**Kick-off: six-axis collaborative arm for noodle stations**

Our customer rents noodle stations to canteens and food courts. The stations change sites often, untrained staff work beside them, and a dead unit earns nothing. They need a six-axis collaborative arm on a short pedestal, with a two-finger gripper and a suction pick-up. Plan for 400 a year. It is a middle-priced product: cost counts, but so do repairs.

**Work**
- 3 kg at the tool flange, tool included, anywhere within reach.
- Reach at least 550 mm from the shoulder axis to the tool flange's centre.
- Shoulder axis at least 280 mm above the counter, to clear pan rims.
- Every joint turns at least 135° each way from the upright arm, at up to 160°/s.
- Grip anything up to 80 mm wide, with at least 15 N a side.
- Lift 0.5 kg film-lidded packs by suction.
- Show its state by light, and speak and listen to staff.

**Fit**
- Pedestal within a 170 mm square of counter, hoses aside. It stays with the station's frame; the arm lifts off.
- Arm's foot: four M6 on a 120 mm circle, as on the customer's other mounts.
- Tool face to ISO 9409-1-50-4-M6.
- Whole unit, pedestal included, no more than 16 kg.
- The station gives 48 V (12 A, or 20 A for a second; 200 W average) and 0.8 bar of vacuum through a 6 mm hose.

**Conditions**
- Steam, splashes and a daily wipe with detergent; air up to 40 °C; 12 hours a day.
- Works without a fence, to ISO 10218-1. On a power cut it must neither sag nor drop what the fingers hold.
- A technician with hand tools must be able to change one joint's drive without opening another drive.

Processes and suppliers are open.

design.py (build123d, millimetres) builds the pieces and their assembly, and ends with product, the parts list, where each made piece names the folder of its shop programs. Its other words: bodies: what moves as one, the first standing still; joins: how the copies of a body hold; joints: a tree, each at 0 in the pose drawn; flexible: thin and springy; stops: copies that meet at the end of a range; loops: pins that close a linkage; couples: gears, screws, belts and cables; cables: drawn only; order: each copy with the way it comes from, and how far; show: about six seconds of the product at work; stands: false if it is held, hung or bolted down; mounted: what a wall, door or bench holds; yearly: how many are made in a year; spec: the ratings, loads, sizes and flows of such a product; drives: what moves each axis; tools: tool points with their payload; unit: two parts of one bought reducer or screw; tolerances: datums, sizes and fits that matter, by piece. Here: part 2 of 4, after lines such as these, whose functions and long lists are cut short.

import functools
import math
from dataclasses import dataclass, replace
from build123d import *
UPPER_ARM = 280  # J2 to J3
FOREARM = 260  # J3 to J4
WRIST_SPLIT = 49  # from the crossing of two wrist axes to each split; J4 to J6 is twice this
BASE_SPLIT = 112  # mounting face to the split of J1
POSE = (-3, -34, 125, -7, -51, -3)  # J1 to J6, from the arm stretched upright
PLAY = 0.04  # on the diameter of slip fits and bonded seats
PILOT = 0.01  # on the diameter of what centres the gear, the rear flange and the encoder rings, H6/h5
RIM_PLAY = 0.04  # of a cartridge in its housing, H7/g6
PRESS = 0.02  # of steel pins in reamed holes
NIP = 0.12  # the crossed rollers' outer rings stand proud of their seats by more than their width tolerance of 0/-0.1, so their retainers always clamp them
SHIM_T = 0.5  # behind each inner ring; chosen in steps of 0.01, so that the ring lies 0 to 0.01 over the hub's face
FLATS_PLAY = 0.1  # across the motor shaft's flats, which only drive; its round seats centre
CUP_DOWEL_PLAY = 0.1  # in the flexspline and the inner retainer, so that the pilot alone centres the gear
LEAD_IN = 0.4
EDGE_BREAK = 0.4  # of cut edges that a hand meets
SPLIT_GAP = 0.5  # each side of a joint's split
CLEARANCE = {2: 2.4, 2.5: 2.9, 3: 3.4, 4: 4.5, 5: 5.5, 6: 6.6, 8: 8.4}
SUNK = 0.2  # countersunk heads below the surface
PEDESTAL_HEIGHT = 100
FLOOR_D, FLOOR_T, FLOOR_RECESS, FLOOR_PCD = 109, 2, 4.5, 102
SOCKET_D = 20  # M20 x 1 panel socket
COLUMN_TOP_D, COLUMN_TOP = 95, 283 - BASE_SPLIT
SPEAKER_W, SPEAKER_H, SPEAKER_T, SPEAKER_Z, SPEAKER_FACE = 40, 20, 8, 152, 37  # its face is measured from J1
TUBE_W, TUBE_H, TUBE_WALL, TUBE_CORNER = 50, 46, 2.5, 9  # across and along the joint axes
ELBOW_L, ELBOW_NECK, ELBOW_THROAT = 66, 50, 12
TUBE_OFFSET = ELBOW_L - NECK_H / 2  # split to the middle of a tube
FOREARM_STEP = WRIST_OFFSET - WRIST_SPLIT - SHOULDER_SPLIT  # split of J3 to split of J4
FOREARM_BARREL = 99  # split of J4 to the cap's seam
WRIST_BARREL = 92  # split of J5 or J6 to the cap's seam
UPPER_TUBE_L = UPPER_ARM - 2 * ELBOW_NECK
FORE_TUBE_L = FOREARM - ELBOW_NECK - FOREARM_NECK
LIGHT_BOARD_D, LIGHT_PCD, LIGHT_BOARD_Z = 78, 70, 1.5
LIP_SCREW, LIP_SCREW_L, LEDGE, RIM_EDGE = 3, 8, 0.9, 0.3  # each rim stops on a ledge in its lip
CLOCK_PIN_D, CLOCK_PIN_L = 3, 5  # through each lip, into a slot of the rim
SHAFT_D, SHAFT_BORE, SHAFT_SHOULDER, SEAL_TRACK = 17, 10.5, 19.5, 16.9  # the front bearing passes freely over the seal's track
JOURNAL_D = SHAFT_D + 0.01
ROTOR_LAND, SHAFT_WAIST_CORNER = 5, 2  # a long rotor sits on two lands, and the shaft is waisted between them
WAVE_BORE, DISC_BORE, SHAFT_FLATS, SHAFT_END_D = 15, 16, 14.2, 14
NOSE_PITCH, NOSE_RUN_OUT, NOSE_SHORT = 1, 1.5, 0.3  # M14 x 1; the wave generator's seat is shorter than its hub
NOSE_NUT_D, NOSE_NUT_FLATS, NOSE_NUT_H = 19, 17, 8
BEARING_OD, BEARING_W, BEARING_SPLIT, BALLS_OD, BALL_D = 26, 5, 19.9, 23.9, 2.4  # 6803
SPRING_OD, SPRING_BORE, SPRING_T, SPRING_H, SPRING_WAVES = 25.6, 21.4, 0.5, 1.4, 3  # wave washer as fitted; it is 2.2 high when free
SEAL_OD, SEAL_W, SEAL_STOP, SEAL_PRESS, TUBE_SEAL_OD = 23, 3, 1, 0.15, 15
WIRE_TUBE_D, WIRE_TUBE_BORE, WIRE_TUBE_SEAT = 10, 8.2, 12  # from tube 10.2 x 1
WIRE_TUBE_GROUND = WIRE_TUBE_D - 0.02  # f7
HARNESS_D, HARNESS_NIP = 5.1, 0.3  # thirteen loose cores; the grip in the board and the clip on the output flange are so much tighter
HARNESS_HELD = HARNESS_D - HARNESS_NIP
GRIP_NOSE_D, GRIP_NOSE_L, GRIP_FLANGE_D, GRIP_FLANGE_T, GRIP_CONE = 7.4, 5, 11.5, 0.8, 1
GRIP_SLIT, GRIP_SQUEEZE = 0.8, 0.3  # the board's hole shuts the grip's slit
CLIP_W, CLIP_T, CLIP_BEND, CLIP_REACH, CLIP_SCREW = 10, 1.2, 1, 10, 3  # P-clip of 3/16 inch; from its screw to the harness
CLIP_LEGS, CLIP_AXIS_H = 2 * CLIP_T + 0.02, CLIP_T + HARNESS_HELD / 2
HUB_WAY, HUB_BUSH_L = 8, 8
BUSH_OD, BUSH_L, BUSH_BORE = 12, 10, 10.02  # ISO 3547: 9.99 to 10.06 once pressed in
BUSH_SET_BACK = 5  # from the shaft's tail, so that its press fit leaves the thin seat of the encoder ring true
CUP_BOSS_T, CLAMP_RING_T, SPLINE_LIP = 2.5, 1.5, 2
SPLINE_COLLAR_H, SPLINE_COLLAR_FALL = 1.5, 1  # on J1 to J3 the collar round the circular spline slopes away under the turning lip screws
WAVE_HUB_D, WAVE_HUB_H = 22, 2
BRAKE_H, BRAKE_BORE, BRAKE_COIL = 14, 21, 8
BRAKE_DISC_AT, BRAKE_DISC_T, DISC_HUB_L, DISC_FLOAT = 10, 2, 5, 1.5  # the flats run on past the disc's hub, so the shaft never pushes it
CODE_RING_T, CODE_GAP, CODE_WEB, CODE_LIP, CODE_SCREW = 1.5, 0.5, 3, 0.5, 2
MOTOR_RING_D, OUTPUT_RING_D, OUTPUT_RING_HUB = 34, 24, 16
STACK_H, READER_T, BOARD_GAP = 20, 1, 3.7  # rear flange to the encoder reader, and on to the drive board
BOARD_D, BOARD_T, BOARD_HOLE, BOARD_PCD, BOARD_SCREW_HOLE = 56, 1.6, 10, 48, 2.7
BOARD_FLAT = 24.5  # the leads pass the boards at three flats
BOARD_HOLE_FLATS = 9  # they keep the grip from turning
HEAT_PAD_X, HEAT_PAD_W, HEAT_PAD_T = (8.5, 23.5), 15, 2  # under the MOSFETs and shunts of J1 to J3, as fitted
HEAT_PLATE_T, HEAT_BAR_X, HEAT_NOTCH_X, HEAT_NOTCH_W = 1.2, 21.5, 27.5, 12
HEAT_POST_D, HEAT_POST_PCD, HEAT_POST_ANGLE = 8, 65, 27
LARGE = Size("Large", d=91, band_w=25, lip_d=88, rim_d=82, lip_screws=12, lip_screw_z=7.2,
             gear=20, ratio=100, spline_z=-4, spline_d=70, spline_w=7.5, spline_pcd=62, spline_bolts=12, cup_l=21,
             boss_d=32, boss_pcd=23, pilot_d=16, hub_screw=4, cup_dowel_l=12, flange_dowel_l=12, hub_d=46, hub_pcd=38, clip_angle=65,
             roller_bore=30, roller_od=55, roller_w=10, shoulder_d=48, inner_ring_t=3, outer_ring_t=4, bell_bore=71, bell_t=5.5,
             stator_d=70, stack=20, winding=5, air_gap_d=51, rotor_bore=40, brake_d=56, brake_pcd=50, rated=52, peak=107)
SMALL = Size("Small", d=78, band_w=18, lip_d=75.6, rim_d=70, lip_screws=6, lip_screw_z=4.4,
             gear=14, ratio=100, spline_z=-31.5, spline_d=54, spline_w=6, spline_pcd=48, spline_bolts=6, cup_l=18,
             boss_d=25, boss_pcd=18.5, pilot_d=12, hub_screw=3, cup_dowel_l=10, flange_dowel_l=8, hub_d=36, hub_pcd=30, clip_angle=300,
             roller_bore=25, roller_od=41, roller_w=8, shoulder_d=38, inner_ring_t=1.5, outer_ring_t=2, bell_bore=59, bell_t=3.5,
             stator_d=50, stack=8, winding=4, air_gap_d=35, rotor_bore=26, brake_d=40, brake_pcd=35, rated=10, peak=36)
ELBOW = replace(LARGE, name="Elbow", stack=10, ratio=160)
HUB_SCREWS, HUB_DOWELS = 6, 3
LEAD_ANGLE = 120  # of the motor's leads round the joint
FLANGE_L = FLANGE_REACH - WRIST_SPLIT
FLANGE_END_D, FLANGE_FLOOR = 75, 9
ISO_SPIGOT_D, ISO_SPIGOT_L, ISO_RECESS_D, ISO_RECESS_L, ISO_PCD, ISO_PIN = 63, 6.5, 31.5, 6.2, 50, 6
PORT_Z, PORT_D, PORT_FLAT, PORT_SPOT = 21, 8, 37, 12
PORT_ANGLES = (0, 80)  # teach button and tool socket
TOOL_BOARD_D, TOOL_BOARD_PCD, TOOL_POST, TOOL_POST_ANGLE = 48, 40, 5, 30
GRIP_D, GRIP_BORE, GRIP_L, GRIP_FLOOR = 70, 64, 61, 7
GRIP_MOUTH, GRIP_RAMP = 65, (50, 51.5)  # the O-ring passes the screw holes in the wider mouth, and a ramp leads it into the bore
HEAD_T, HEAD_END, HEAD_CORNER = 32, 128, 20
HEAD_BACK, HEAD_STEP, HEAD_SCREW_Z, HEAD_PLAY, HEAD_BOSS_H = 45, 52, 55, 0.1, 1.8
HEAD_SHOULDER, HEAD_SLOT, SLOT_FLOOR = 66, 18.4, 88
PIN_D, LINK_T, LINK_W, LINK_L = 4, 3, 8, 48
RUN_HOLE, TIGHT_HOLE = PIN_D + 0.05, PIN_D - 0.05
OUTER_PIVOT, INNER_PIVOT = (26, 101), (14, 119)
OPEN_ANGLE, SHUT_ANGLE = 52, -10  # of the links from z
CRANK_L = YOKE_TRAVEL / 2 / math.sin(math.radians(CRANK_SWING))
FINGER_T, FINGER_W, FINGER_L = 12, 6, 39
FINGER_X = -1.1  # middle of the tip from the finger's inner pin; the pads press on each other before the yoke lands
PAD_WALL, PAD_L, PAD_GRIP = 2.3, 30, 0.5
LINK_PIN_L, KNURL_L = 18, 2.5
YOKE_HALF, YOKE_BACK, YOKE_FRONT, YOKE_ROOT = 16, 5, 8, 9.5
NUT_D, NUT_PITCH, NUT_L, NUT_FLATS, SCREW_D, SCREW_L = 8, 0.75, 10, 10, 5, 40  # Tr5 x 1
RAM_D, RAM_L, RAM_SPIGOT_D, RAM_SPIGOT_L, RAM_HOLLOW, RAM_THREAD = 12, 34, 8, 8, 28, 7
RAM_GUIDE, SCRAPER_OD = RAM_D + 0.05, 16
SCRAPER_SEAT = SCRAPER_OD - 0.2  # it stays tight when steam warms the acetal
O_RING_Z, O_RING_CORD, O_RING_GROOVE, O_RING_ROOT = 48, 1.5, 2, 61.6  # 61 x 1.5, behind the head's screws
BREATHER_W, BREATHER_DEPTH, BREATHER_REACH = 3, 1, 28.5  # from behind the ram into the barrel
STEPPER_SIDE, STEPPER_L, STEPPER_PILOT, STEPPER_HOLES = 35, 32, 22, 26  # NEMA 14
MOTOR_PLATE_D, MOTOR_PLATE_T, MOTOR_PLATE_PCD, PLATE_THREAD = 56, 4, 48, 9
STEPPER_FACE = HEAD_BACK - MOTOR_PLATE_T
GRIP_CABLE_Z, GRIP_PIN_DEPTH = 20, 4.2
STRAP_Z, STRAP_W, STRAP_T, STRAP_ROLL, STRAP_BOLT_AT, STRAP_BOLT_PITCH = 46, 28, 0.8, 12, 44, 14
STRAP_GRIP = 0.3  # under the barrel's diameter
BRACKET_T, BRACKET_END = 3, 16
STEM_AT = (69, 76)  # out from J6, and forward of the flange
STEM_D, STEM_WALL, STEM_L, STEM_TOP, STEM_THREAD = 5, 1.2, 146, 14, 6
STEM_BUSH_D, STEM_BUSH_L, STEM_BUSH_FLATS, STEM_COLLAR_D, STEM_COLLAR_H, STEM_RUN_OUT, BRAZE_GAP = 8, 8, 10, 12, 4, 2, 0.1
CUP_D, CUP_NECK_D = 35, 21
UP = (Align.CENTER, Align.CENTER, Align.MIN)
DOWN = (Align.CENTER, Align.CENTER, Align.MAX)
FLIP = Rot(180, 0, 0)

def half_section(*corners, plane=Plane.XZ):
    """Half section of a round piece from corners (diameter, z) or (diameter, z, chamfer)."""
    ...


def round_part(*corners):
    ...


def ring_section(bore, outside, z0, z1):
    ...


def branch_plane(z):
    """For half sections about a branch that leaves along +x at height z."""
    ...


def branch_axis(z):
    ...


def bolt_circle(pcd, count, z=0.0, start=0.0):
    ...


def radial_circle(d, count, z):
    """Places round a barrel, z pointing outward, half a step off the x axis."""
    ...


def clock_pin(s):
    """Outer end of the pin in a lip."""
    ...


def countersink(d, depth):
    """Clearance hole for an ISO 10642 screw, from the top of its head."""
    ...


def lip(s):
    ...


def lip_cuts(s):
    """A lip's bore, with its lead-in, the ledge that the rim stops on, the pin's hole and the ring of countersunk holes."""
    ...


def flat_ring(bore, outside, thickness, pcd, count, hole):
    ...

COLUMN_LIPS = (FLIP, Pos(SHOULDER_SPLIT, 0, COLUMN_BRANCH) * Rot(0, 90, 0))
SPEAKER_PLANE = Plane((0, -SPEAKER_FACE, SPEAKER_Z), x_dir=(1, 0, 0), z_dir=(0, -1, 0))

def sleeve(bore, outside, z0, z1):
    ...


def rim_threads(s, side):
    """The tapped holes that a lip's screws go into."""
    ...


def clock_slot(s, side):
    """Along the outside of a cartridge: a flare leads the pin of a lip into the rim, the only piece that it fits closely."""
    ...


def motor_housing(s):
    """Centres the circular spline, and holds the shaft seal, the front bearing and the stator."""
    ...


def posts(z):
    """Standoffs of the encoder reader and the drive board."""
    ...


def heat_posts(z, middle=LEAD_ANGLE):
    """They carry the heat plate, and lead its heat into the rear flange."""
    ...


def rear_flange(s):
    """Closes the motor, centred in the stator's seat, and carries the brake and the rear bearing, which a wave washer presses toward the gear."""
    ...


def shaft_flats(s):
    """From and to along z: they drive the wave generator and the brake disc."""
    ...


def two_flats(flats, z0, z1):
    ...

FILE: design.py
def motor_shaft(s):
    """Hardened and ground. From its tail: the seats of encoder ring, brake disc, rear bearing, rotor, front bearing, seal and wave generator, and the nut's thread."""
    ring, disc, seat, wave, collar = SHAFT_END_D - PILOT, DISC_BORE - PLAY, s.rotor_bore - PLAY, WAVE_BORE - PILOT, s.rotor_bore + 3
    ring_shoulder, rear_shoulder, track_z, thread_z = s.shaft_end + CODE_WEB, s.rear_bearing_z + BEARING_W, s.front_bearing_z + BEARING_W, s.wave_top - NOSE_SHORT
    bush_stop = s.shaft_end + BUSH_SET_BACK + BUSH_L
    with BuildPart() as shaft:
        revolve(half_section((ring, s.shaft_end, 0.3), (ring, ring_shoulder), (disc, ring_shoulder, 0.3), (disc, s.rear_z), (JOURNAL_D, s.rear_z + 0.5), (JOURNAL_D, rear_shoulder),
                             (SHAFT_SHOULDER, rear_shoulder), (SHAFT_SHOULDER, s.stack_z - 1), (collar, s.stack_z - 1), (collar, s.stack_z), (seat, s.stack_z), (seat, s.stack_top, LEAD_IN),
                             (SHAFT_SHOULDER, s.stack_top), (SHAFT_SHOULDER, s.front_bearing_z), (JOURNAL_D, s.front_bearing_z), (JOURNAL_D, track_z), (SEAL_TRACK, track_z + 0.3),
                             (SEAL_TRACK, s.wave_z, 0.3), (wave, s.wave_z), (wave, thread_z - 0.5), (SHAFT_END_D, thread_z), (SHAFT_END_D, s.nose, 0.5),
                             (SHAFT_BORE, s.nose), (SHAFT_BORE, bush_stop), (BUSH_OD, bush_stop), (BUSH_OD, s.shaft_end, 0.3)), Axis.Z)
        if s.waist_l:
            with BuildSketch(Plane.XZ):
                with Locations((SHAFT_SHOULDER / 2, s.stack_z + ROTOR_LAND)):
                    RectangleRounded(s.rotor_bore / 2, s.waist_l, SHAFT_WAIST_CORNER, align=Align.MIN)
            revolve(axis=Axis.Z, mode=Mode.SUBTRACT)
        for z0, z1 in shaft_flats(s):
            add(two_flats(SHAFT_FLATS - FLATS_PLAY, z0, z1), mode=Mode.SUBTRACT)
    return shaft.part


def make_shaft_nut():
    """Clamps the wave generator against the shaft's shoulder, and holds the seal that runs on the wire tube."""
    seat = NOSE_NUT_H - SEAL_W
    with BuildPart() as nut:
        revolve(half_section((NOSE_NUT_D, 0, 0.3), (NOSE_NUT_D, NOSE_NUT_H, 0.3), (TUBE_SEAL_OD, NOSE_NUT_H, 0.3), (TUBE_SEAL_OD, seat), (SHAFT_END_D, seat),
                             (SHAFT_END_D, NOSE_RUN_OUT), (WAVE_BORE, NOSE_RUN_OUT), (WAVE_BORE, 0)), Axis.Z)
        add(two_flats(NOSE_NUT_FLATS, seat - 1, NOSE_NUT_H), mode=Mode.SUBTRACT)
    return nut.part


def gear_housing(s):
    """Stands on the circular spline round the flexspline, and seats the crossed roller bearing."""
    foot, collar, recess, room = s.spline_top - SPLINE_LIP, s.spline_d + 3, s.spline_d + PILOT, round(s.cup_d + 2.4)
    seat = s.roller_od - PRESS
    if s.rim_on_motor:
        outside = ((collar, s.collar_top - SPLINE_COLLAR_FALL), (s.spline_d, s.collar_top))
        inside = ((s.shoulder_d, s.cup_top + 0.5), (room, s.cup_top + 0.5))
    else:
        outside = ((collar, -s.band_w / 2), (s.rim_d - RIM_PLAY, -s.band_w / 2, RIM_EDGE), (s.rim_d - RIM_PLAY, -SPLIT_GAP, LEAD_IN), (s.spline_d, -SPLIT_GAP))
        inside = ()
    with BuildPart() as housing:
        revolve(half_section((collar, foot), *outside, (s.spline_d, s.roller_top - NIP, LEAD_IN), (seat, s.roller_top - NIP, LEAD_IN), (seat, s.roller_z),
                             (s.shoulder_d, s.roller_z), *inside, (room, s.spline_top), (recess, s.spline_top), (recess, foot, LEAD_IN)), Axis.Z)
        with Locations(*bolt_circle(s.spline_pcd, s.spline_bolts, s.roller_top)):
            Hole(CLEARANCE[3] / 2)
        if not s.rim_on_motor:
            add(rim_threads(s, -1), mode=Mode.SUBTRACT)
            add(clock_slot(s, -1), mode=Mode.SUBTRACT)
    return housing.part


def cup_screws(s, z):
    return bolt_circle(s.boss_pcd, HUB_SCREWS, z)


def cup_dowels(s, z):
    """Tight in the hub. The inner retainer's coated faces carry the flexspline's torque without slip; the dowels hold the link if the screws ever slacken."""
    return bolt_circle(s.boss_pcd, HUB_DOWELS, z, 180 / HUB_SCREWS)


def flange_screws(s, z):
    return bolt_circle(s.hub_pcd, HUB_SCREWS, z, 180 / HUB_SCREWS)


def flange_dowels(s, z):
    """They carry it on from the hub into the output flange."""
    return bolt_circle(s.hub_pcd, HUB_DOWELS, z)


def clip_screw(s, z):
    """Through the output flange into the hub, between two of the flange's screws; x points outward."""
    return Rot(0, 0, s.clip_angle) * Pos(s.hub_pcd / 2, 0, z)


def output_hub(s):
    """Runs in the crossed roller bearing, between the flexspline and the output flange; the wire tube is bonded in it.
    The flexspline's screws draw its boss and the inner retainer solid on the journal's face."""
    pilot, journal, seat = s.pilot_d - PILOT, s.roller_bore + PRESS / 2, s.hub_foot + WIRE_TUBE_SEAT
    with BuildPart() as hub:
        revolve(half_section((pilot, s.hub_foot, 0.3), (pilot, s.roller_z), (journal, s.roller_z, LEAD_IN), (journal, s.roller_top + SHIM_T),
                             (s.hub_d, s.roller_top + SHIM_T), (s.hub_d, s.hub_top, LEAD_IN), (pilot, s.hub_top), (pilot, s.bell_top, LEAD_IN),
                             (HUB_WAY, s.bell_top, LEAD_IN), (HUB_WAY, seat), (WIRE_TUBE_D, seat), (WIRE_TUBE_D, s.hub_foot, 0.3)), Axis.Z)
        with Locations(*cup_screws(s, s.roller_z)):
            Cylinder(s.hub_screw / 2, 2.6 * s.hub_screw, align=UP, mode=Mode.SUBTRACT)
        with Locations(*cup_dowels(s, s.roller_z)):
            Cylinder((s.hub_screw - PRESS) / 2, s.cup_dowel_depth, align=UP, mode=Mode.SUBTRACT)
        with Locations(*flange_screws(s, s.hub_top)):
            Hole(s.hub_screw / 2)
        with Locations(*flange_dowels(s, s.hub_top)):
            Hole((s.hub_screw - PRESS) / 2)
        with Locations(clip_screw(s, s.hub_top)):
            Hole(CLIP_SCREW / 2)
    return hub.part


def output_flange(s):
    """A bell over the gear housing; the next link's lip is screwed to its rim."""
    rim, barrel, clear = s.rim_d - RIM_PLAY, s.bell_bore + 4, s.collar_top + 0.3
    mouth = ((s.bell_bore, clear), (s.spline_d + 4, clear - SPLINE_COLLAR_FALL), (s.spline_d + 4, SPLIT_GAP)) if s.rim_on_motor else ((s.bell_bore, SPLIT_GAP),)
    with BuildPart() as flange:
        revolve(half_section((rim, SPLIT_GAP, LEAD_IN), (rim, s.band_w / 2, RIM_EDGE), (barrel, s.band_w / 2), (barrel, s.bell_top, 1), (s.pilot_d, s.bell_top),
                             (s.pilot_d, s.hub_top, LEAD_IN), (s.bell_bore, s.hub_top), *mouth), Axis.Z)
        with Locations(*flange_screws(s, s.bell_top)):
            add(countersink(s.hub_screw, s.bell_t), mode=Mode.SUBTRACT)
        with Locations(*flange_dowels(s, s.bell_top)):
            Hole((s.hub_screw + PILOT) / 2)
        with Locations(clip_screw(s, s.bell_top)):
            Hole(CLEARANCE[CLIP_SCREW] / 2)
        add(rim_threads(s, 1), mode=Mode.SUBTRACT)
        add(clock_slot(s, 1), mode=Mode.SUBTRACT)
    return flange.part


def outer_retainer(s):
    return flat_ring(s.shoulder_d, s.spline_d + 0.4, s.outer_ring_t, s.spline_pcd, s.spline_bolts, CLEARANCE[3])


def inner_retainer(s):
    """The flexspline's seat, ground flat and parallel within 0.01; its rim holds the bearing's inner ring.
    Under the screws' 36 or 20 kN its friction coat holds 165 N m on J1 to J3, and 74 on J4 to J6."""
    with BuildPart() as ring:
        add(flat_ring(s.pilot_d + 0.5, s.race_d, s.inner_ring_t, s.boss_pcd, HUB_SCREWS, CLEARANCE[s.hub_screw]))
        with Locations(*cup_dowels(s, s.inner_ring_t)):
            Hole((s.hub_screw + CUP_DOWEL_PLAY) / 2)
    return ring.part


def clamp_ring(s):
    return flat_ring(WIRE_TUBE_D + 1, s.boss_d, CLAMP_RING_T, s.boss_pcd, HUB_SCREWS, CLEARANCE[s.hub_screw])


def wire_tube(s):
    """Ground outside, for its seal, its bush and the output's encoder ring."""
    return round_part((WIRE_TUBE_BORE, 0), (WIRE_TUBE_GROUND, 0, LEAD_IN), (WIRE_TUBE_GROUND, s.tube_l, LEAD_IN), (WIRE_TUBE_BORE, s.tube_l))


def grip_throat():
    """Corners of the grip's bore, from the flare that the cores bend over down to its waist."""
    return (HARNESS_D + 3, BOARD_T + GRIP_FLANGE_T), (HARNESS_D + 0.7, BOARD_T), (HARNESS_HELD, 0.5), (HARNESS_HELD - 0.1, -2)


def make_harness_grip():
    """Laid round the harness by its slit and pushed into the drive board, whose hole shuts it on the cores. Its flats take their twist
    and its flange their pull, so neither reaches the plugs; its nose lines the tube's turning mouth. The board's underside lies at z = 0."""
    top, body, flats = BOARD_T + GRIP_FLANGE_T, BOARD_HOLE + GRIP_SQUEEZE, BOARD_HOLE_FLATS + GRIP_SQUEEZE
    outside = ((GRIP_NOSE_D - 0.2, -GRIP_NOSE_L), (GRIP_NOSE_D, -GRIP_CONE), (BOARD_HOLE_FLATS, -GRIP_CONE), (body - 0.1, 0), (body, BOARD_T), (GRIP_FLANGE_D, BOARD_T), (GRIP_FLANGE_D, top))
    with BuildPart() as grip:
        revolve(half_section(*outside, *grip_throat(), (HARNESS_D + 0.5, -GRIP_NOSE_L)), Axis.Z)
        add(two_flats(flats, -GRIP_CONE, top), mode=Mode.SUBTRACT)
        with BuildSketch(Plane.XY.offset(top)):
            Rectangle(GRIP_SLIT, GRIP_FLANGE_D, align=(Align.CENTER, Align.MIN))
        extrude(amount=-top - GRIP_NOSE_L, taper=-1, mode=Mode.SUBTRACT)
    return grip.part


def make_heat_plate():
    """In the drive board's coordinates: a tongue under the power stage, on a bar from post to post, notched for the motor's leads."""
    x, y, _ = heat_posts(0, 0)[0].position
    with BuildPart() as plate:
        with BuildSketch():
            with Locations((HEAT_BAR_X, 0)):
                RectangleRounded(x + HEAT_POST_D / 2 - HEAT_BAR_X, 2 * y + HEAT_POST_D, HEAT_POST_D / 2, align=(Align.MIN, Align.CENTER))
            with Locations((HEAT_PAD_X[0], 0)):
                Rectangle(HEAT_PAD_X[1] - HEAT_PAD_X[0], HEAT_PAD_W, align=(Align.MIN, Align.CENTER))
            with Locations((HEAT_NOTCH_X, 0)):
                RectangleRounded(HEAT_NOTCH_W, HEAT_NOTCH_W, 1, align=(Align.MIN, Align.CENTER), mode=Mode.SUBTRACT)
            with Locations(*heat_posts(0, 0)):
                Circle(CLEARANCE[2.5] / 2, mode=Mode.SUBTRACT)
        extrude(amount=HEAT_PLATE_T)
    return plate.part


def make_large_motor_housing():
    return motor_housing(LARGE)


def make_elbow_motor_housing():
    return motor_housing(ELBOW)


def make_small_motor_housing():
    return motor_housing(SMALL)


def make_large_rear_flange():
    return rear_flange(LARGE)


def make_small_rear_flange():
    return rear_flange(SMALL)


def make_large_motor_shaft():
    return motor_shaft(LARGE)


def make_elbow_motor_shaft():
    return motor_shaft(ELBOW)


def make_small_motor_shaft():
    return motor_shaft(SMALL)


def make_large_gear_housing():
    return gear_housing(LARGE)


def make_small_gear_housing():
    return gear_housing(SMALL)


def make_large_output_hub():
    return output_hub(LARGE)


def make_small_output_hub():
    return output_hub(SMALL)


def make_large_output_flange():
    return output_flange(LARGE)


def make_small_output_flange():
    return output_flange(SMALL)


def make_large_outer_retainer():
    return outer_retainer(LARGE)


def make_small_outer_retainer():
    return outer_retainer(SMALL)


def make_large_inner_retainer():
    return inner_retainer(LARGE)


def make_small_inner_retainer():
    return inner_retainer(SMALL)


def make_large_clamp_ring():
    return clamp_ring(LARGE)


def make_small_clamp_ring():
    return clamp_ring(SMALL)


def make_large_wire_tube():
    return wire_tube(LARGE)


def make_elbow_wire_tube():
    return wire_tube(ELBOW)


def make_small_wire_tube():
    return wire_tube(SMALL)


def board_outline():
    """Of the drive board and the encoder reader: a keyed hole for the harness's grip, three for screws, three flats for leads."""
    with BuildSketch() as outline:
        Circle(BOARD_D / 2)
        add(flatted_bore(BOARD_HOLE, BOARD_HOLE_FLATS, 0), mode=Mode.SUBTRACT)
        with PolarLocations(BOARD_PCD / 2, 3, 60):
            Circle(BOARD_SCREW_HOLE / 2, mode=Mode.SUBTRACT)
        with PolarLocations(BOARD_FLAT, 3):
            Rectangle(BOARD_D, BOARD_D, align=(Align.MIN, Align.CENTER), mode=Mode.SUBTRACT)
    return outline.sketch


def mouth(facing, along, across, under=False):
    """A socket's mouth on top of its board or under it; x points out of it, z away from the board."""
    return Rot(0, 0, facing) * Pos(along, across) * (FLIP if under else Pos(0, 0, BOARD_T))


def make_drive_board():
    with BuildPart() as board:
        extrude(board_outline(), BOARD_T)
    return board.part


def make_tool_board():
    return flat_ring(BOARD_HOLE, TOOL_BOARD_D, BOARD_T, TOOL_BOARD_PCD, 3, BOARD_SCREW_HOLE)


def make_light_board():
    return flat_ring(BOARD_HOLE, LIGHT_BOARD_D, BOARD_T, LIGHT_PCD, 3, BOARD_SCREW_HOLE)


# ======== Tool flange, gripper and suction stem

def tool_screws(z):
    return bolt_circle(ISO_PCD, 4, z, 45)


def ports():
    return [Rot(0, 0, angle) * Pos(PORT_FLAT, 0, PORT_Z) * Rot(0, 90, 0) for angle in PORT_ANGLES]


def tool_posts(z):
    return bolt_circle(TOOL_BOARD_PCD, 3, z, TOOL_POST_ANGLE)

def make_tool_flange():
    """Its face is that of ISO 9409-1-50-4-M6."""
    shoulder, floor, spigot, room = FLANGE_L - ISO_SPIGOT_L, FLANGE_L - FLANGE_FLOOR, ISO_SPIGOT_D - 0.03, SMALL.ledge_d
    with BuildPart() as flange:
        revolve(half_section((room, SMALL.band_w / 2), (SMALL.d, SMALL.band_w / 2, EDGE_BREAK), (FLANGE_END_D, shoulder, 1), (spigot, shoulder), (spigot, FLANGE_L, 1),
                             (ISO_RECESS_D, FLANGE_L, 1), (ISO_RECESS_D, FLANGE_L - ISO_RECESS_L), (0, FLANGE_L - ISO_RECESS_L), (0, floor), (room, floor)), Axis.Z)
        with Locations(FLIP):
            add(lip(SMALL))
            add(lip_cuts(SMALL), mode=Mode.SUBTRACT)
        with Locations(*tool_screws(FLANGE_L)):
            Hole(6 / 2)
        with Locations((ISO_PCD / 2, 0, FLANGE_L)):
            Hole(ISO_PIN / 2, ISO_RECESS_L)
        with Locations(*tool_posts(floor)):
            Cylinder(2.5 / 2, 5, align=UP, mode=Mode.SUBTRACT)
        with Locations(*ports()):
            Cylinder(PORT_SPOT / 2, 3, align=UP, mode=Mode.SUBTRACT)
            Hole(PORT_D / 2, 5)
    return flange.part


def head_screws():
    return radial_circle(GRIP_D - 2 * SUNK, 4, HEAD_SCREW_Z)


def stepper_screws(z):
    return bolt_circle(STEPPER_HOLES * math.sqrt(2), 4, z)


def plate_screws(z):
    """Beside the motor's flanks, where a key reaches them, and between the head's radial screws."""
    return bolt_circle(MOTOR_PLATE_PCD, 4, z, 22.5)


GRIP_CABLE = Rot(0, 0, 110) * Pos(GRIP_D / 2, 0, GRIP_CABLE_Z) * Rot(0, 90, 0)


def make_gripper_barrel():
    """Adapter to ISO 9409-1-50-4-M6, and housing of the gripper's motor."""
    skirt = 0.5 - ISO_SPIGOT_L
    with BuildPart() as barrel:
        revolve(half_section((GRIP_D, skirt, LEAD_IN), (GRIP_D, GRIP_L, LEAD_IN), (GRIP_MOUTH, GRIP_L, LEAD_IN), (GRIP_MOUTH, GRIP_RAMP[1]), (GRIP_BORE, GRIP_RAMP[0]),
                             (GRIP_BORE, GRIP_FLOOR), (ISO_RECESS_D, GRIP_FLOOR), (ISO_RECESS_D, 0), (ISO_SPIGOT_D, 0), (ISO_SPIGOT_D, skirt, LEAD_IN)), Axis.Z)
        with Locations(*tool_screws(0)):
            Hole(CLEARANCE[6] / 2)
        with Locations((ISO_PCD / 2, 0, 0)):
            Cylinder((ISO_PIN + PLAY) / 2, GRIP_PIN_DEPTH, align=UP, mode=Mode.SUBTRACT)
        with Locations(*head_screws()):
            add(countersink(3, 4), mode=Mode.SUBTRACT)
        with Locations(GRIP_CABLE):
            Hole(7 / 2, 4)
    return barrel.part


def across(y, z):
    """A place in the gripper's middle plane, its z along the pins."""
    return Pos(0, y, z) * Rot(0, 90, 0)


def head_spigot():
    """Corners of the head's back: the boss in the motor plate, the land of the O-ring, and the land of the screws."""
    end, sealed, screwed = HEAD_BACK - HEAD_BOSS_H, GRIP_BORE - HEAD_PLAY, GRIP_MOUTH - HEAD_PLAY
    return [(STEPPER_PILOT - 2 * LEAD_IN, end), (STEPPER_PILOT, end + LEAD_IN), (STEPPER_PILOT, HEAD_BACK), (sealed - 2 * LEAD_IN, HEAD_BACK), (sealed, HEAD_BACK + LEAD_IN),
            (sealed, GRIP_RAMP[1]), (screwed, HEAD_STEP), (screwed, GRIP_L)]


def make_gripper_head():
    """Guides the ram. A scraper on the ram and an O-ring on the spigot shut the motor's room: every screw hole is blind."""
    with BuildPart() as head:
        revolve(half_section((0, HEAD_BACK - HEAD_BOSS_H), *head_spigot(), (GRIP_D, GRIP_L), (GRIP_D, HEAD_END), (0, HEAD_END)), Axis.Z)
        fillet(head.edges().filter_by(GeomType.CIRCLE).sort_by(Axis.Z)[-1], HEAD_CORNER)
        with Locations(*bolt_circle(HEAD_T, 2, HEAD_SHOULDER)):
            Box(GRIP_D, 2 * GRIP_D, HEAD_END, align=(Align.MIN, Align.CENTER, Align.MIN), mode=Mode.SUBTRACT)
        with Locations((0, 0, SLOT_FLOOR)):
            Box(HEAD_SLOT, 2 * GRIP_D, HEAD_END, align=UP, mode=Mode.SUBTRACT)
            CounterBoreHole(RAM_GUIDE / 2, SCRAPER_SEAT / 2, SEAL_W)
        revolve(ring_section(O_RING_ROOT, GRIP_D, O_RING_Z - O_RING_GROOVE / 2, O_RING_Z + O_RING_GROOVE / 2), Axis.Z, mode=Mode.SUBTRACT)
        with BuildSketch(Plane.XY.offset(HEAD_BACK + BREATHER_DEPTH)):
            SlotCenterPoint((BREATHER_REACH / 2, 0), (BREATHER_REACH, 0), BREATHER_W)
        extrude(amount=-BREATHER_DEPTH - HEAD_BOSS_H, mode=Mode.SUBTRACT)
        with Locations(*plate_screws(HEAD_BACK)):
            Cylinder(3 / 2, PLATE_THREAD, align=UP, mode=Mode.SUBTRACT)
        with Locations(*[across(side * y, z) for y, z in (OUTER_PIVOT, INNER_PIVOT) for side in (1, -1)]):
            Hole(TIGHT_HOLE / 2)
        with Locations(*head_screws()):
            Cylinder(3 / 2, 13, align=DOWN, mode=Mode.SUBTRACT)
    return head.part


def make_gripper_motor_plate():
    """Screwed to the face of NEMA 14 and then to the head's back, all inside the sealed room."""
    bore = STEPPER_PILOT + PLAY
    with BuildPart() as plate:
        revolve(half_section((bore, 0, 0.3), (MOTOR_PLATE_D, 0, 0.3), (MOTOR_PLATE_D, MOTOR_PLATE_T, 0.3), (bore, MOTOR_PLATE_T, 0.3)), Axis.Z)
        with Locations(*stepper_screws(MOTOR_PLATE_T - SUNK)):
            add(countersink(3, MOTOR_PLATE_T), mode=Mode.SUBTRACT)
        with Locations(*plate_screws(MOTOR_PLATE_T)):
            Hole(CLEARANCE[3] / 2)
    return plate.part


CRANK_BEND = math.radians(90 + (OPEN_ANGLE + SHUT_ANGLE) / 2)
CRANK_TIP = (-CRANK_L * math.sin(CRANK_BEND), CRANK_L * math.cos(CRANK_BEND))
FINGER_PINS = ((0, 0), (OUTER_PIVOT[0] - INNER_PIVOT[0], OUTER_PIVOT[1] - INNER_PIVOT[1]))


def link_plate(*tips):
    """Arms from a pivot at the origin to pins that are tight in them."""
    with BuildPart() as plate:
        with BuildSketch():
            for x, y in tips:
                SlotCenterPoint((x / 2, y / 2), (x, y), LINK_W)
            Circle(RUN_HOLE / 2, mode=Mode.SUBTRACT)
            with Locations(*tips):
                Circle(TIGHT_HOLE / 2, mode=Mode.SUBTRACT)
        extrude(amount=LINK_T)
    return plate.part


def make_gripper_crank():
    return link_plate((0, LINK_L), CRANK_TIP)


def make_gripper_link():
    return link_plate((0, LINK_L))


def make_pivot_pin():
    """Knurled at its upper end, which bites into one cheek of the head."""
    return dowel(PIN_D, HEAD_T)


def make_link_pin():
    """Knurled at its upper end, which bites into one plate of the pair."""
    return dowel(PIN_D, LINK_PIN_L)


def make_finger():
    x, y = FINGER_PINS[1]
    with BuildPart() as finger:
        with BuildSketch() as outline:
            SlotCenterPoint((x / 2, y / 2), (x, y), LINK_W + 2)
            with Locations((FINGER_X, 0)):
                Rectangle(FINGER_W, FINGER_L, align=(Align.CENTER, Align.MIN))
            fillet(outline.vertices().filter_by(lambda v: abs(abs(v.X - FINGER_X) - FINGER_W / 2) < 0.01 and 0 < v.Y < LINK_W), 4)
            with Locations(*FINGER_PINS):
                Circle(RUN_HOLE / 2, mode=Mode.SUBTRACT)
        extrude(amount=FINGER_T)
    return finger.part


def make_finger_pad():
    """A silicone sleeve over the finger's tip, which ends at z = 0."""
    with BuildPart() as pad:
        with BuildSketch(Plane.XY.offset(PAD_WALL)):
            RectangleRounded(FINGER_T + 3 * PAD_WALL, FINGER_W + 2 * PAD_WALL, 3)
        extrude(amount=-PAD_L)
        fillet(pad.edges().group_by(Axis.Z)[-1], 2.5)
        Box(FINGER_T - PAD_GRIP, FINGER_W - PAD_GRIP, PAD_L, align=DOWN, mode=Mode.SUBTRACT)
    return pad.part


YOKE_SEAT = Pos(0, -YOKE_BACK, FINGER_T / 2) * Rot(90, 0, 0)


def make_yoke():
    """Sits on the ram."""
    with BuildPart() as yoke:
        with BuildSketch():
            with Locations((0, -YOKE_BACK)):
                Rectangle(2 * YOKE_HALF, YOKE_BACK + YOKE_FRONT, align=(Align.CENTER, Align.MIN))
            with PolarLocations(YOKE_HALF, 2):
                SlotCenterToCenter(2 * (YOKE_HALF - YOKE_ROOT), PIN_D + 0.1, mode=Mode.SUBTRACT)
        extrude(amount=FINGER_T)
        with Locations(YOKE_SEAT):
            CounterBoreHole(CLEARANCE[4] / 2, RAM_SPIGOT_D / 2, RAM_SPIGOT_L + 0.5)
    return yoke.part


def make_gripper_ram():
    """Slides in the head and takes the yoke's tilt, so that the lead screw inside it only pushes and pulls. Its rear lies at z = 0.."""
    spigot, top, hollow, seat = RAM_SPIGOT_D - 0.02, RAM_L + RAM_SPIGOT_L, SCREW_D + 0.5, NUT_L + 1.5
    return round_part((NUT_D, 0), (RAM_D, 0, 0.8), (RAM_D, RAM_L, 0.3), (spigot, RAM_L), (spigot, top, LEAD_IN), (4, top), (4, top - RAM_THREAD), (0, top - RAM_THREAD),
                      (0, RAM_HOLLOW), (hollow, RAM_HOLLOW), (hollow, seat), (NUT_D, seat))


def strap_bolts():
    return [(STRAP_BOLT_AT, STRAP_Z + side * STRAP_BOLT_PITCH / 2) for side in (1, -1)]


def make_stem_bracket():
    x, y = STEM_AT
    x0, y0 = strap_bolts()[0]
    with BuildPart() as bracket:
        with BuildSketch():
            SlotCenterPoint((STRAP_BOLT_AT, STRAP_Z), (x0, y0), BRACKET_END)
            SlotCenterPoint(((x + x0) / 2, (y + y0) / 2), STEM_AT, BRACKET_END)
            with Locations(*strap_bolts()):
                Circle(CLEARANCE[4] / 2, mode=Mode.SUBTRACT)
            with Locations(STEM_AT):
                Circle(CLEARANCE[STEM_BUSH_D] / 2, mode=Mode.SUBTRACT)
        extrude(amount=BRACKET_T)
    return bracket.part


def make_suction_stem():
    """A tube with a short M5 on both ends, hanging from z = 0; it keeps its full wall where it leaves its bush."""
    return sleeve(STEM_D - 2 * STEM_WALL, STEM_D, -STEM_L, 0)


def make_stem_bush():
    """Silver-soldered on the stem; its thread passes through the bracket, whose underside lies at z = 0."""
    bore = STEM_D + BRAZE_GAP
    with BuildPart() as bush:
        revolve(half_section((bore, -STEM_COLLAR_H), (STEM_COLLAR_D, -STEM_COLLAR_H, 0.5), (STEM_COLLAR_D, 0), (STEM_BUSH_D, 0), (STEM_BUSH_D, STEM_BUSH_L, 0.6), (bore, STEM_BUSH_L)), Axis.Z)
        add(two_flats(STEM_BUSH_FLATS, -STEM_COLLAR_H, 0), mode=Mode.SUBTRACT)
    return bush.part


# ======== Bought parts

@functools.cache
def screw(standard, d, length):
    """Socket cap, button head, countersunk, set and tapping screws."""
    cap_d, key = {2: (3.8, 1.5), 2.2: (4, 1.3), 2.5: (4.5, 2), 3: (5.5, 2.5), 4: (7, 3), 6: (10, 5)}[d]
    head = {"ISO4762": ((d, 0), (cap_d, 0), (cap_d, d)),
            "ISO7380": ((d, 0), (1.9 * d, 0), (1.9 * d, 0.15 * d), (d, 0.55 * d)),
            "TAPPING": ((d, 0), (cap_d, 0), (cap_d, 0.7 * d)),
            "ISO10642": ((d, -0.62 * d), (2.24 * d, 0)),
            "ISO4026": ((d, 0),)}[standard]
    top = head[-1][1]
    with BuildPart() as part:
        revolve(half_section((0, -length), (d, -length), *head, (0, top)), Axis.Z)
        with BuildSketch(Plane.XY.offset(top)):
            RegularPolygon({"ISO4762": key, "ISO4026": d / 2}.get(standard, 0.8 * key) / 2, 6, major_radius=False)
        extrude(amount=-0.4 * d, mode=Mode.SUBTRACT)
    return part.part


def hex_nut(d, flats, height):
    with BuildPart() as nut:
        with BuildSketch():
            RegularPolygon(flats / 2, 6, major_radius=False)
            Circle(d / 2, mode=Mode.SUBTRACT)
        extrude(amount=height)
    return nut.part


def dowel(d, length):
    return round_part((0, 0), (d, 0, d / 10), (d, length, d / 10), (0, length))


def cable_bush(hole, length):
    """Bonded into a hole whose mouth lies at z = 0."""
    return round_part((hole - 0.9, 0.5, LEAD_IN), (hole + 1.5, 0.5), (hole + 1.5, 0), (hole - PLAY, 0), (hole - PLAY, -length), (hole - 0.9, -length))


def make_harness_clip():
    """Drawn shut by its screw, which stands at the origin; the harness runs along y."""
    loop, bend, middle, upper = (HARNESS_HELD + CLIP_T) / 2, CLIP_BEND + CLIP_T / 2, CLIP_AXIS_H, CLIP_LEGS - CLIP_T / 2
    fall = math.degrees(math.asin((middle - upper - bend) / (loop + bend)))
    heel = CLIP_REACH - (loop + bend) * math.cos(math.radians(fall))
    with BuildPart() as clip:
        with BuildLine(Plane.XZ) as band:
            Line((-CLIP_W / 2, CLIP_T / 2), (CLIP_REACH, CLIP_T / 2))
            CenterArc((CLIP_REACH, middle), loop, -90, 270 + fall)
            CenterArc((heel, upper + bend), bend, fall, -90 - fall)
            Line((heel, upper), (-CLIP_W / 2, upper))
        with BuildSketch(Plane.YZ.offset(-CLIP_W / 2)):
            Rectangle(CLIP_W, CLIP_T, align=(Align.CENTER, Align.MIN))
        sweep(path=band.line)
        fillet(clip.edges().filter_by(Axis.Z).group_by(Axis.X)[0], 0.4 * CLIP_W)
        Hole(CLEARANCE[CLIP_SCREW] / 2)
    return clip.part


STUD_L = 3.5


def standoff_thread(length):
    return min(length - 0.8, 6)


def standoff(length, round_d=None):
    """M2.5, male below z = 0 and female on top."""
    with BuildPart() as part:
        with BuildSketch():
            Circle(round_d / 2) if round_d else RegularPolygon(4.5 / 2, 6, major_radius=False)
        extrude(amount=length)
        Cylinder(2.5 / 2, STUD_L, align=DOWN)
        with Locations((0, 0, length)):
            Hole(2.5 / 2, standoff_thread(length))
    return part.part


def circular_spline(s):
    with BuildPart() as ring:
        revolve(half_section((s.cup_d + 0.1, s.spline_z), (s.spline_d, s.spline_z, 0.5), (s.spline_d, s.spline_top, 0.5), (s.cup_d + 0.1, s.spline_top)), Axis.Z)
        with Locations(*bolt_circle(s.spline_pcd, s.spline_bolts, s.spline_top)):
            Hole(3.5 / 2)
    return ring.part


def flexspline(s):
    outer, inner, mouth, boss = s.cup_d - 0.3, s.cup_d - 1.5, s.spline_z + SPLIT_GAP, s.cup_top - CUP_BOSS_T
    with BuildPart() as cup:
        revolve(half_section((outer, mouth), (outer, s.cup_top - 0.6, 1.5), (s.boss_d, s.cup_top - 0.6), (s.boss_d, s.cup_top), (s.pilot_d, s.cup_top),
                             (s.pilot_d, boss), (s.boss_d, boss), (s.boss_d, s.cup_top - 1.2), (inner, s.cup_top - 1.2, 1.2), (inner, mouth)), Axis.Z)
        with Locations(*cup_screws(s, s.cup_top)):
            Hole(CLEARANCE[s.hub_screw] / 2)
        with Locations(*cup_dowels(s, s.cup_top)):
            Hole((s.hub_screw + CUP_DOWEL_PLAY) / 2)
    return cup.part


def flatted_bore(d, flats, z):
    with BuildSketch(Plane.XY.offset(z)) as bore:
        Circle(d / 2)
        Rectangle(flats, 2 * d, mode=Mode.INTERSECT)
    return bore.sketch


def wave_generator(s):
    outer, balls = s.cup_d - 1.8, 0.82 * s.cup_d
    with BuildPart() as cam:
        revolve(half_section((0, s.wave_z), (outer, s.wave_z), (outer, s.spline_top, 0.5), (balls + 2, s.spline_top), (balls + 2, s.spline_top - 2),
                             (balls - 2, s.spline_top - 2), (balls - 2, s.spline_top), (WAVE_HUB_D, s.spline_top), (WAVE_HUB_D, s.wave_top), (0, s.wave_top)), Axis.Z)
        extrude(flatted_bore(WAVE_BORE, SHAFT_FLATS, s.wave_z), s.wave_top - s.wave_z, mode=Mode.SUBTRACT)
    return cam.part


def roller_outer_ring(s):
    gap, mid, h = s.roller_pcd + 0.5, s.roller_z + s.roller_w / 2, 0.26 * s.roller_w
    return round_part((gap, s.roller_z), (s.roller_od, s.roller_z, 0.5), (s.roller_od, s.roller_top, 0.5), (gap, s.roller_top), (gap, mid + h), (gap + 2 * h, mid), (gap, mid - h))


def roller_inner_ring(s):
    gap, mid, h = s.roller_pcd - 0.5, s.roller_z + s.roller_w / 2, 0.26 * s.roller_w
    return round_part((s.roller_bore, s.roller_z, 0.5), (gap, s.roller_z), (gap, mid - h - 0.3), (gap + 2 * h + 0.6, mid), (gap, mid + h + 0.3), (gap, s.roller_top), (s.roller_bore, s.roller_top, 0.5))


def bearing_shim(s):
    return sleeve(s.roller_bore + 0.3, s.race_d, s.roller_top, s.roller_top + SHIM_T)


def make_bearing_outer_ring():
    with BuildPart() as ring:
        revolve(ring_section(BEARING_SPLIT + 0.1, BEARING_OD, 0, BEARING_W), Axis.Z)
        revolve(ring_section(BEARING_SPLIT, BALLS_OD + 0.1, (BEARING_W - BALL_D - 0.1) / 2, (BEARING_W + BALL_D + 0.1) / 2), Axis.Z, mode=Mode.SUBTRACT)
    return ring.part


def make_bearing_inner_ring():
    """With its row of balls."""
    with BuildPart() as ring:
        revolve(ring_section(SHAFT_D, BEARING_SPLIT, 0, BEARING_W), Axis.Z)
        revolve(ring_section(BEARING_SPLIT, BALLS_OD, (BEARING_W - BALL_D) / 2, (BEARING_W + BALL_D) / 2), Axis.Z)
    return ring.part


def stator(s):
    inner, outer, low, high = s.air_gap_d + 1, s.stator_d - 5, s.stack_z - s.winding, s.stack_top + s.winding
    return round_part((s.air_gap_d, s.stack_z), (inner, s.stack_z), (inner, low, 1), (outer, low, 1), (outer, s.stack_z), (s.stator_d, s.stack_z),
                      (s.stator_d, s.stack_top, LEAD_IN), (outer, s.stack_top), (outer, high, 1), (inner, high, 1), (inner, s.stack_top), (s.air_gap_d, s.stack_top))


def rotor(s):
    return round_part((s.rotor_bore, s.stack_z, LEAD_IN), (s.air_gap_d - 1.2, s.stack_z), (s.air_gap_d - 1.2, s.stack_top), (s.rotor_bore, s.stack_top))


def brake_body(s):
    slot, end, near, far = s.brake_pcd - 5.2, s.rear_z - BRAKE_H, s.rear_z - BRAKE_DISC_AT + 0.1, s.rear_z - BRAKE_DISC_AT - BRAKE_DISC_T - 0.1
    with BuildPart() as body:
        revolve(half_section((BRAKE_BORE, s.rear_z), (s.brake_d, s.rear_z), (s.brake_d, end, 0.5), (BRAKE_BORE, end), (BRAKE_BORE, far), (slot, far), (slot, near), (BRAKE_BORE, near)), Axis.Z)
        with Locations(*[place * FLIP for place in bolt_circle(s.brake_pcd, 3, end)]):
            CounterBoreHole(CLEARANCE[2.5] / 2, 6.4 / 2, BRAKE_H - BRAKE_COIL)
        if s.posts_on_brake:
            with Locations(*posts(end)):
                Hole(2.5 / 2, STUD_L + 1)
    return body.part


def brake_disc(s):
    far, hub = s.rear_z - BRAKE_DISC_AT - BRAKE_DISC_T, BRAKE_BORE - 1
    with BuildPart() as disc:
        revolve(half_section((0, far), (s.brake_pcd - 6, far), (s.brake_pcd - 6, far + BRAKE_DISC_T), (hub, far + BRAKE_DISC_T), (hub, far + DISC_HUB_L), (0, far + DISC_HUB_L)), Axis.Z)
        extrude(flatted_bore(DISC_BORE, SHAFT_FLATS, far), DISC_HUB_L, mode=Mode.SUBTRACT)
    return disc.part


def lip_seal(shaft, seat):
    """Its lip points to +z."""
    outside, wall = seat + SEAL_PRESS, seat - shaft
    return round_part((outside, 0), (outside, SEAL_W), (shaft + 0.6 * wall, SEAL_W), (shaft + 0.5 * wall, 1.2), (shaft + 0.8, 2.6), (shaft, 2.2), (shaft + 0.5 * wall, 0))


def make_wave_washer():
    rise = (SPRING_H - SPRING_T) / 2
    waved = lambda d: Edge.make_spline([(Rot(0, 0, a) * Pos(d / 2, 0, rise * (1 + math.cos(math.radians(SPRING_WAVES * a))))).position for a in range(0, 360, 15)], periodic=True)
    with BuildPart() as washer:
        extrude(Face.make_surface_from_curves(waved(SPRING_BORE), waved(SPRING_OD)), SPRING_T, dir=(0, 0, 1))
    return washer.part


def code_screw(seat):
    """Outer end of the set screw of an encoder ring, from the end of the shaft or tube."""
    return Pos(seat / 2 + 3, 0, CODE_WEB / 2) * Rot(0, 90, 0)


MOTOR_RING_SCREW, OUTPUT_RING_SCREW = code_screw(SHAFT_END_D - PILOT), code_screw(WIRE_TUBE_GROUND)


def make_motor_encoder_ring():
    """Against the shoulder at the motor shaft's end, which lies at z = 0."""
    face, recess = -CODE_GAP - CODE_RING_T, OUTPUT_RING_D + 2
    with BuildPart() as ring:
        revolve(half_section((SHAFT_END_D, 0), (SHAFT_END_D, CODE_WEB), (MOTOR_RING_D, CODE_WEB), (MOTOR_RING_D, face), (recess, face), (recess, 0)), Axis.Z)
        with Locations(MOTOR_RING_SCREW):
            Cylinder(CODE_SCREW / 2, MOTOR_RING_D / 2, mode=Mode.SUBTRACT)
    return ring.part


def make_output_encoder_ring():
    """Its hub stops on the wire tube's end, which lies at z = 0."""
    top, lip = CODE_WEB + CODE_RING_T, WIRE_TUBE_BORE + 0.2
    with BuildPart() as ring:
        revolve(half_section((WIRE_TUBE_D, 0), (WIRE_TUBE_D, top), (OUTPUT_RING_D, top), (OUTPUT_RING_D, CODE_WEB), (OUTPUT_RING_HUB, CODE_WEB),
                             (OUTPUT_RING_HUB, -CODE_LIP), (lip, -CODE_LIP), (lip, 0)), Axis.Z)
        with Locations(OUTPUT_RING_SCREW):
            Hole(CODE_SCREW / 2, 4)
    return ring.part


def make_heat_pad():
    with BuildPart() as pad:
        with Locations((HEAT_PAD_X[0], 0, 0)):
            Box(HEAT_PAD_X[1] - HEAT_PAD_X[0], HEAT_PAD_W, HEAT_PAD_T, align=(Align.MIN, Align.CENTER, Align.MAX))
    return pad.part


def make_encoder_reader():
    with BuildPart() as reader:
        extrude(board_outline(), READER_T)
        Hole((OUTPUT_RING_HUB + 1) / 2)
        with Locations(*posts(READER_T)):
            add(sleeve(BOARD_SCREW_HOLE, 5, 0, BOARD_GAP))
    return reader.part


def make_base_socket():
    """Its flange lies inside the base."""
    return round_part((0, 2), (17, 2), (17, 13), (SOCKET_D, 13), (SOCKET_D, 0), (24, 0), (24, -2.5), (SOCKET_D, -2.5), (SOCKET_D, -8.5), (0, -8.5))


def make_speaker():
    """A flat box, whose membrane gasket lies on the saddle."""
    with BuildPart() as speaker:
        with BuildSketch(SPEAKER_PLANE):
            Rectangle(SPEAKER_W, SPEAKER_H)
        extrude(amount=-SPEAKER_T)
    return speaker.part


def make_stepper():
    with BuildPart() as motor:
        with BuildSketch(Plane.XY.offset(STEPPER_FACE)):
            RectangleRounded(STEPPER_SIDE, STEPPER_SIDE, 4, rotation=45)
        extrude(amount=-STEPPER_L)
        with Locations((0, 0, STEPPER_FACE)):
            Cylinder(STEPPER_PILOT / 2, 2, align=UP)
        add(lead_screw(0.1), mode=Mode.SUBTRACT)
        with Locations(*stepper_screws(STEPPER_FACE)):
            Hole(3 / 2, 5.5)
    return motor.part


def lead_screw(play=0.0):
    """With the stepper's rotor."""
    rear, front, end = STEPPER_FACE - 24 - play, STEPPER_FACE - 6 + play, STEPPER_FACE + SCREW_L
    return round_part((0, rear), (16 + play, rear), (16 + play, front), (SCREW_D + play, front), (SCREW_D + play, end), (0, end))


def make_lead_screw_nut():
    """Screws into the ram's rear, which lies at z = 0."""
    bore = SCREW_D + 0.1
    with BuildPart() as nut:
        revolve(half_section((bore, 0), (NUT_D, 0), (NUT_D, NUT_L, LEAD_IN), (bore, NUT_L)), Axis.Z)
        with Locations(FLIP):
            add(hex_nut(bore, NUT_FLATS, 1.5))
    return nut.part


def make_o_ring():
    with BuildPart() as ring:
        Torus((GRIP_BORE + O_RING_ROOT) / 4, O_RING_CORD / 2)
    return ring.part


def make_strap():
    """A stainless band clamp; it is tight on the barrel before its two lugs close on the bracket."""
    bore = GRIP_D - STRAP_GRIP
    with BuildPart() as strap:
        with BuildSketch(Plane.XY.offset(STRAP_Z)):
            Circle(bore / 2 + STRAP_T)
            Rectangle(BRACKET_T + 2 * STRAP_T, STRAP_BOLT_AT + 6, align=(Align.CENTER, Align.MIN))
            Circle(bore / 2, mode=Mode.SUBTRACT)
            Rectangle(BRACKET_T, GRIP_D, align=(Align.CENTER, Align.MIN), mode=Mode.SUBTRACT)
        extrude(amount=STRAP_W / 2, both=True)
        with Locations(*[across(y, z) for y, z in strap_bolts()]):
            Hole(CLEARANCE[4] / 2)
    return strap.part


ELBOW_AXIS_H, ELBOW_REACH, HOSE_D, WRAP_D = 13, 23, 6, 13


def make_air_elbow():
    """Female M5 on the stem's end at z = 0; the hose comes from +x."""
    outlet = branch_plane(ELBOW_AXIS_H)
    with BuildPart() as elbow:
        revolve(half_section((0, 1), (16, 1), (16, ELBOW_AXIS_H + 8, 3), (0, ELBOW_AXIS_H + 8)), Axis.Z)
        revolve(half_section((0, 0), (13, 0), (13, ELBOW_REACH - 3), (9, ELBOW_REACH - 3), (9, ELBOW_REACH - 1.5), (14, ELBOW_REACH - 1.5), (14, ELBOW_REACH), (0, ELBOW_REACH), plane=outlet), branch_axis(ELBOW_AXIS_H))
        with Locations((0, 0, -5)):
            add(hex_nut(STEM_D, 10, 6))
        Cylinder(1.3, ELBOW_AXIS_H + 2, align=UP, mode=Mode.SUBTRACT)
        revolve(half_section((0, 0), (3, 0), (3, 6), (HOSE_D, 6), (HOSE_D, ELBOW_REACH), (0, ELBOW_REACH), plane=outlet), branch_axis(ELBOW_AXIS_H), mode=Mode.SUBTRACT)
    return elbow.part


def make_suction_cup():
    """One and a half folds, on a female M5 fitting; the stem ends at z = 0."""
    return round_part((STEM_D, 5), (12, 5), (12, 0), (CUP_NECK_D, 0), (CUP_NECK_D, -8), (CUP_D, -15), (CUP_NECK_D + 3, -20), (CUP_D, -26),
                      (CUP_D - 2, -26), (CUP_NECK_D, -20), (CUP_D - 4, -15), (CUP_NECK_D - 4, -9), (2.6, -9), (2.6, -1), (STEM_D, -1))


TIE_H = 11  # middle of the hose above the link


def make_tie_mount():
    with BuildPart() as mount:
        Box(19, 19, 1.5, align=UP)
        Box(9, 9, TIE_H - WRAP_D / 2 - 0.5, align=UP)
    return mount.part


def make_hose_tie():
    """An adhesive mount with its tie closed round the hose, which runs along x."""
    with BuildPart() as tie:
        add(make_tie_mount())
        with Locations(Pos(0, 0, TIE_H) * Rot(0, 90, 0)):
            add(sleeve(WRAP_D, WRAP_D + 2, -1.8, 1.8))
    return tie.part


# ======== The chain of axes. FIXED[k] and OUTPUT[k] lie on the split of joint k + 1, z toward its output.

BASE = Pos(0, 0, PEDESTAL_HEIGHT) * Rot(0, 0, -POSE[0])
WRIST_STEP = Pos(WRIST_SPLIT, 0, WRIST_SPLIT) * Rot(0, 90, 0)
STEPS = (Pos(0, 0, BASE_SPLIT), COLUMN_LIPS[1], Pos(UPPER_ARM, 0, 0) * Rot(0, 180, 0), Pos(FOREARM, 0, -FOREARM_STEP) * Rot(0, 180, 0), WRIST_STEP, WRIST_STEP)
FIXED, OUTPUT = [], []
for link, zero, angle in zip(STEPS, (0, 180, 180, 180, 180, 0), POSE):
    FIXED.append((OUTPUT[-1] if OUTPUT else BASE) * link)
    OUTPUT.append(FIXED[-1] * Rot(0, 0, zero + angle))
SIZES = (LARGE, LARGE, ELBOW, SMALL, SMALL, SMALL)
UPPER_TUBE, FORE_TUBE = (OUTPUT[k] * Pos(ELBOW_NECK, 0, TUBE_OFFSET) for k in (1, 2))
TUBES = ((UPPER_TUBE, UPPER_TUBE_L), (FORE_TUBE, FORE_TUBE_L))
ELBOWS = (OUTPUT[1] * FLIP, FIXED[2], OUTPUT[2] * FLIP)
WRIST_CAPS = [FIXED[k] * Pos(0, 0, -length) * FLIP for k, length in ((3, FOREARM_BARREL), (4, WRIST_BARREL), (5, WRIST_BARREL))]
COLUMN_CAP = OUTPUT[0] * Pos(0, 0, COLUMN_TOP)
TOOL = OUTPUT[5] * Pos(0, 0, FLANGE_L)
STRAP = TOOL * Rot(0, 0, -STRAP_ROLL)
STEM = STRAP * across(*STEM_AT)
AIR_ELBOW = STEM * Pos(0, 0, STEM_TOP)

BASE_FLOOR = BASE * Pos(0, 0, FLOOR_RECESS) * FLIP
LIGHT_BOARD = COLUMN_CAP * Pos(0, 0, LIGHT_BOARD_Z)
TOOL_BOARD = OUTPUT[5] * Pos(0, 0, FLANGE_L - FLANGE_FLOOR - TOOL_POST) * Rot(0, 0, TOOL_POST_ANGLE) * FLIP
DRIVE_BOARDS = [fixed * Pos(0, 0, s.board_z) * Rot(0, 0, LEAD_ANGLE) * FLIP for fixed, s in zip(FIXED, SIZES)]
HOSE_Z = 34  # the vacuum line along the upper arm, from the split of J2
TIE_X, TIE_ROW = (72, 207), 10  # two mounts stand side by side at the first
SHOULDER_TIE = OUTPUT[1] * Pos(0, LARGE.d / 2, HOSE_Z) * Rot(-90, 0, 0)
SPARE_MOUNT = OUTPUT[1] * Pos(TIE_X[0], TUBE_W / 2, TUBE_OFFSET + TIE_ROW) * Rot(-90, 0, 0)
TIES = [("upper arm", OUTPUT[1] * Pos(x, TUBE_W / 2, z) * Rot(-90, 0, 0)) for x, z in zip(TIE_X, (TUBE_OFFSET - TIE_ROW, HOSE_Z + 2))]
TIES += [("forearm", OUTPUT[2] * Pos(x, -TUBE_W / 2, TUBE_OFFSET) * Rot(90, 0, 0)) for x in (85, 150)]
LINKS = ("base", "column", "upper arm", "forearm", "wrist 1", "wrist 2", "tool")
HOUSINGS = ("Base-1", "Column-1", "Elbow housing-2", "Forearm housing-1", "Wrist housing-1", "Wrist housing-2")  # of J1 to J6
AXES = ("J1 base", "J2 shoulder", "J3 elbow", "J4 wrist 1", "J5 wrist 2", "J6 tool")


# ======== Where each copy sits, what it moves with, and how it gets there

PLACES, BODIES, JOINS = {}, {link: [] for link in LINKS}, []


def point(frame, x=0.0, y=0.0, z=0.0):
    return [round(v, 4) for v in (frame * Pos(x, y, z)).position]


def way(frame, x=0.0, y=0.0, z=1.0):
    return [round(v, 7) for v in ((frame * Pos(x, y, z)).position - frame.position).normalized()]


def copies(piece, body, frame, places=(Location(),)):
    """Enters copies of a piece at places in a frame, and gives their names."""
    names = []
    for place in places:
        PLACES.setdefault(piece, []).append(frame * place)
        names.append(f"{piece}-{len(PLACES[piece])}")
    BODIES.setdefault(body, []).extend(names)
    return names


def last(piece):
    return f"{piece}-{len(PLACES[piece])}"


def join(first, second, how):
    JOINS.append([last(first), last(second), how])


def step(names, frame, travel):
    """They come along the frame's z, from below if travel is negative."""
    return {"put": names, "from": way(frame, z=travel), "travel": abs(travel)} if travel else {"put": names}


def fit(piece, body, frame, travel=0, places=(Location(),)):
    return step(copies(piece, body, frame, places), frame, travel)


def drive_in(piece, body, frame, places):
    """Screws that each come along their own axis."""
    return [fit(piece, body, frame * place, 12) for place in places]


def stick(piece, housing, body, frame, travel=5):
    """A self-adhesive foam ring."""
    put = fit(piece, body, frame, travel)
    JOINS.append([last(piece), housing, "glue"])
    return put


def group(name, steps, frame, travel):
    return [{"group": name, "steps": steps}, step(["@" + name], frame, travel)]


def flipped(places):
    return [place * FLIP for place in places]


def motor_bearing(host, shaft, frame, travel):
    return step(copies("Motor bearing outer ring", host, frame) + copies("Motor bearing inner ring", shaft, frame), frame, travel)


def pin_lip(s, housing, body, frame):
    """Presses the clocking pin into a housing's lip."""
    put = fit("Dowel 3x5", body, frame * clock_pin(s) * Pos(0, 0, -CLOCK_PIN_L), 6)
    JOINS.append([last("Dowel 3x5"), housing, "press"])
    return put


def heat_steps(k):
    """The way of a large drive's heat: pad, plate and two posts into the rear flange."""
    host, board = LINKS[k], DRIVE_BOARDS[k]
    steps = [fit("Heat post", host, FIXED[k], -25, flipped(heat_posts(SIZES[k].rear_z))), fit("Heat plate", host, board * Pos(0, 0, -HEAT_PAD_T - HEAT_PLATE_T), 10),
             fit("Button screw M2.5x5", host, board, 12, heat_posts(-HEAT_PAD_T, 0)), fit("Heat pad", host, board, 5)]
    join("Heat pad", "Heat plate", "glue")
    return steps
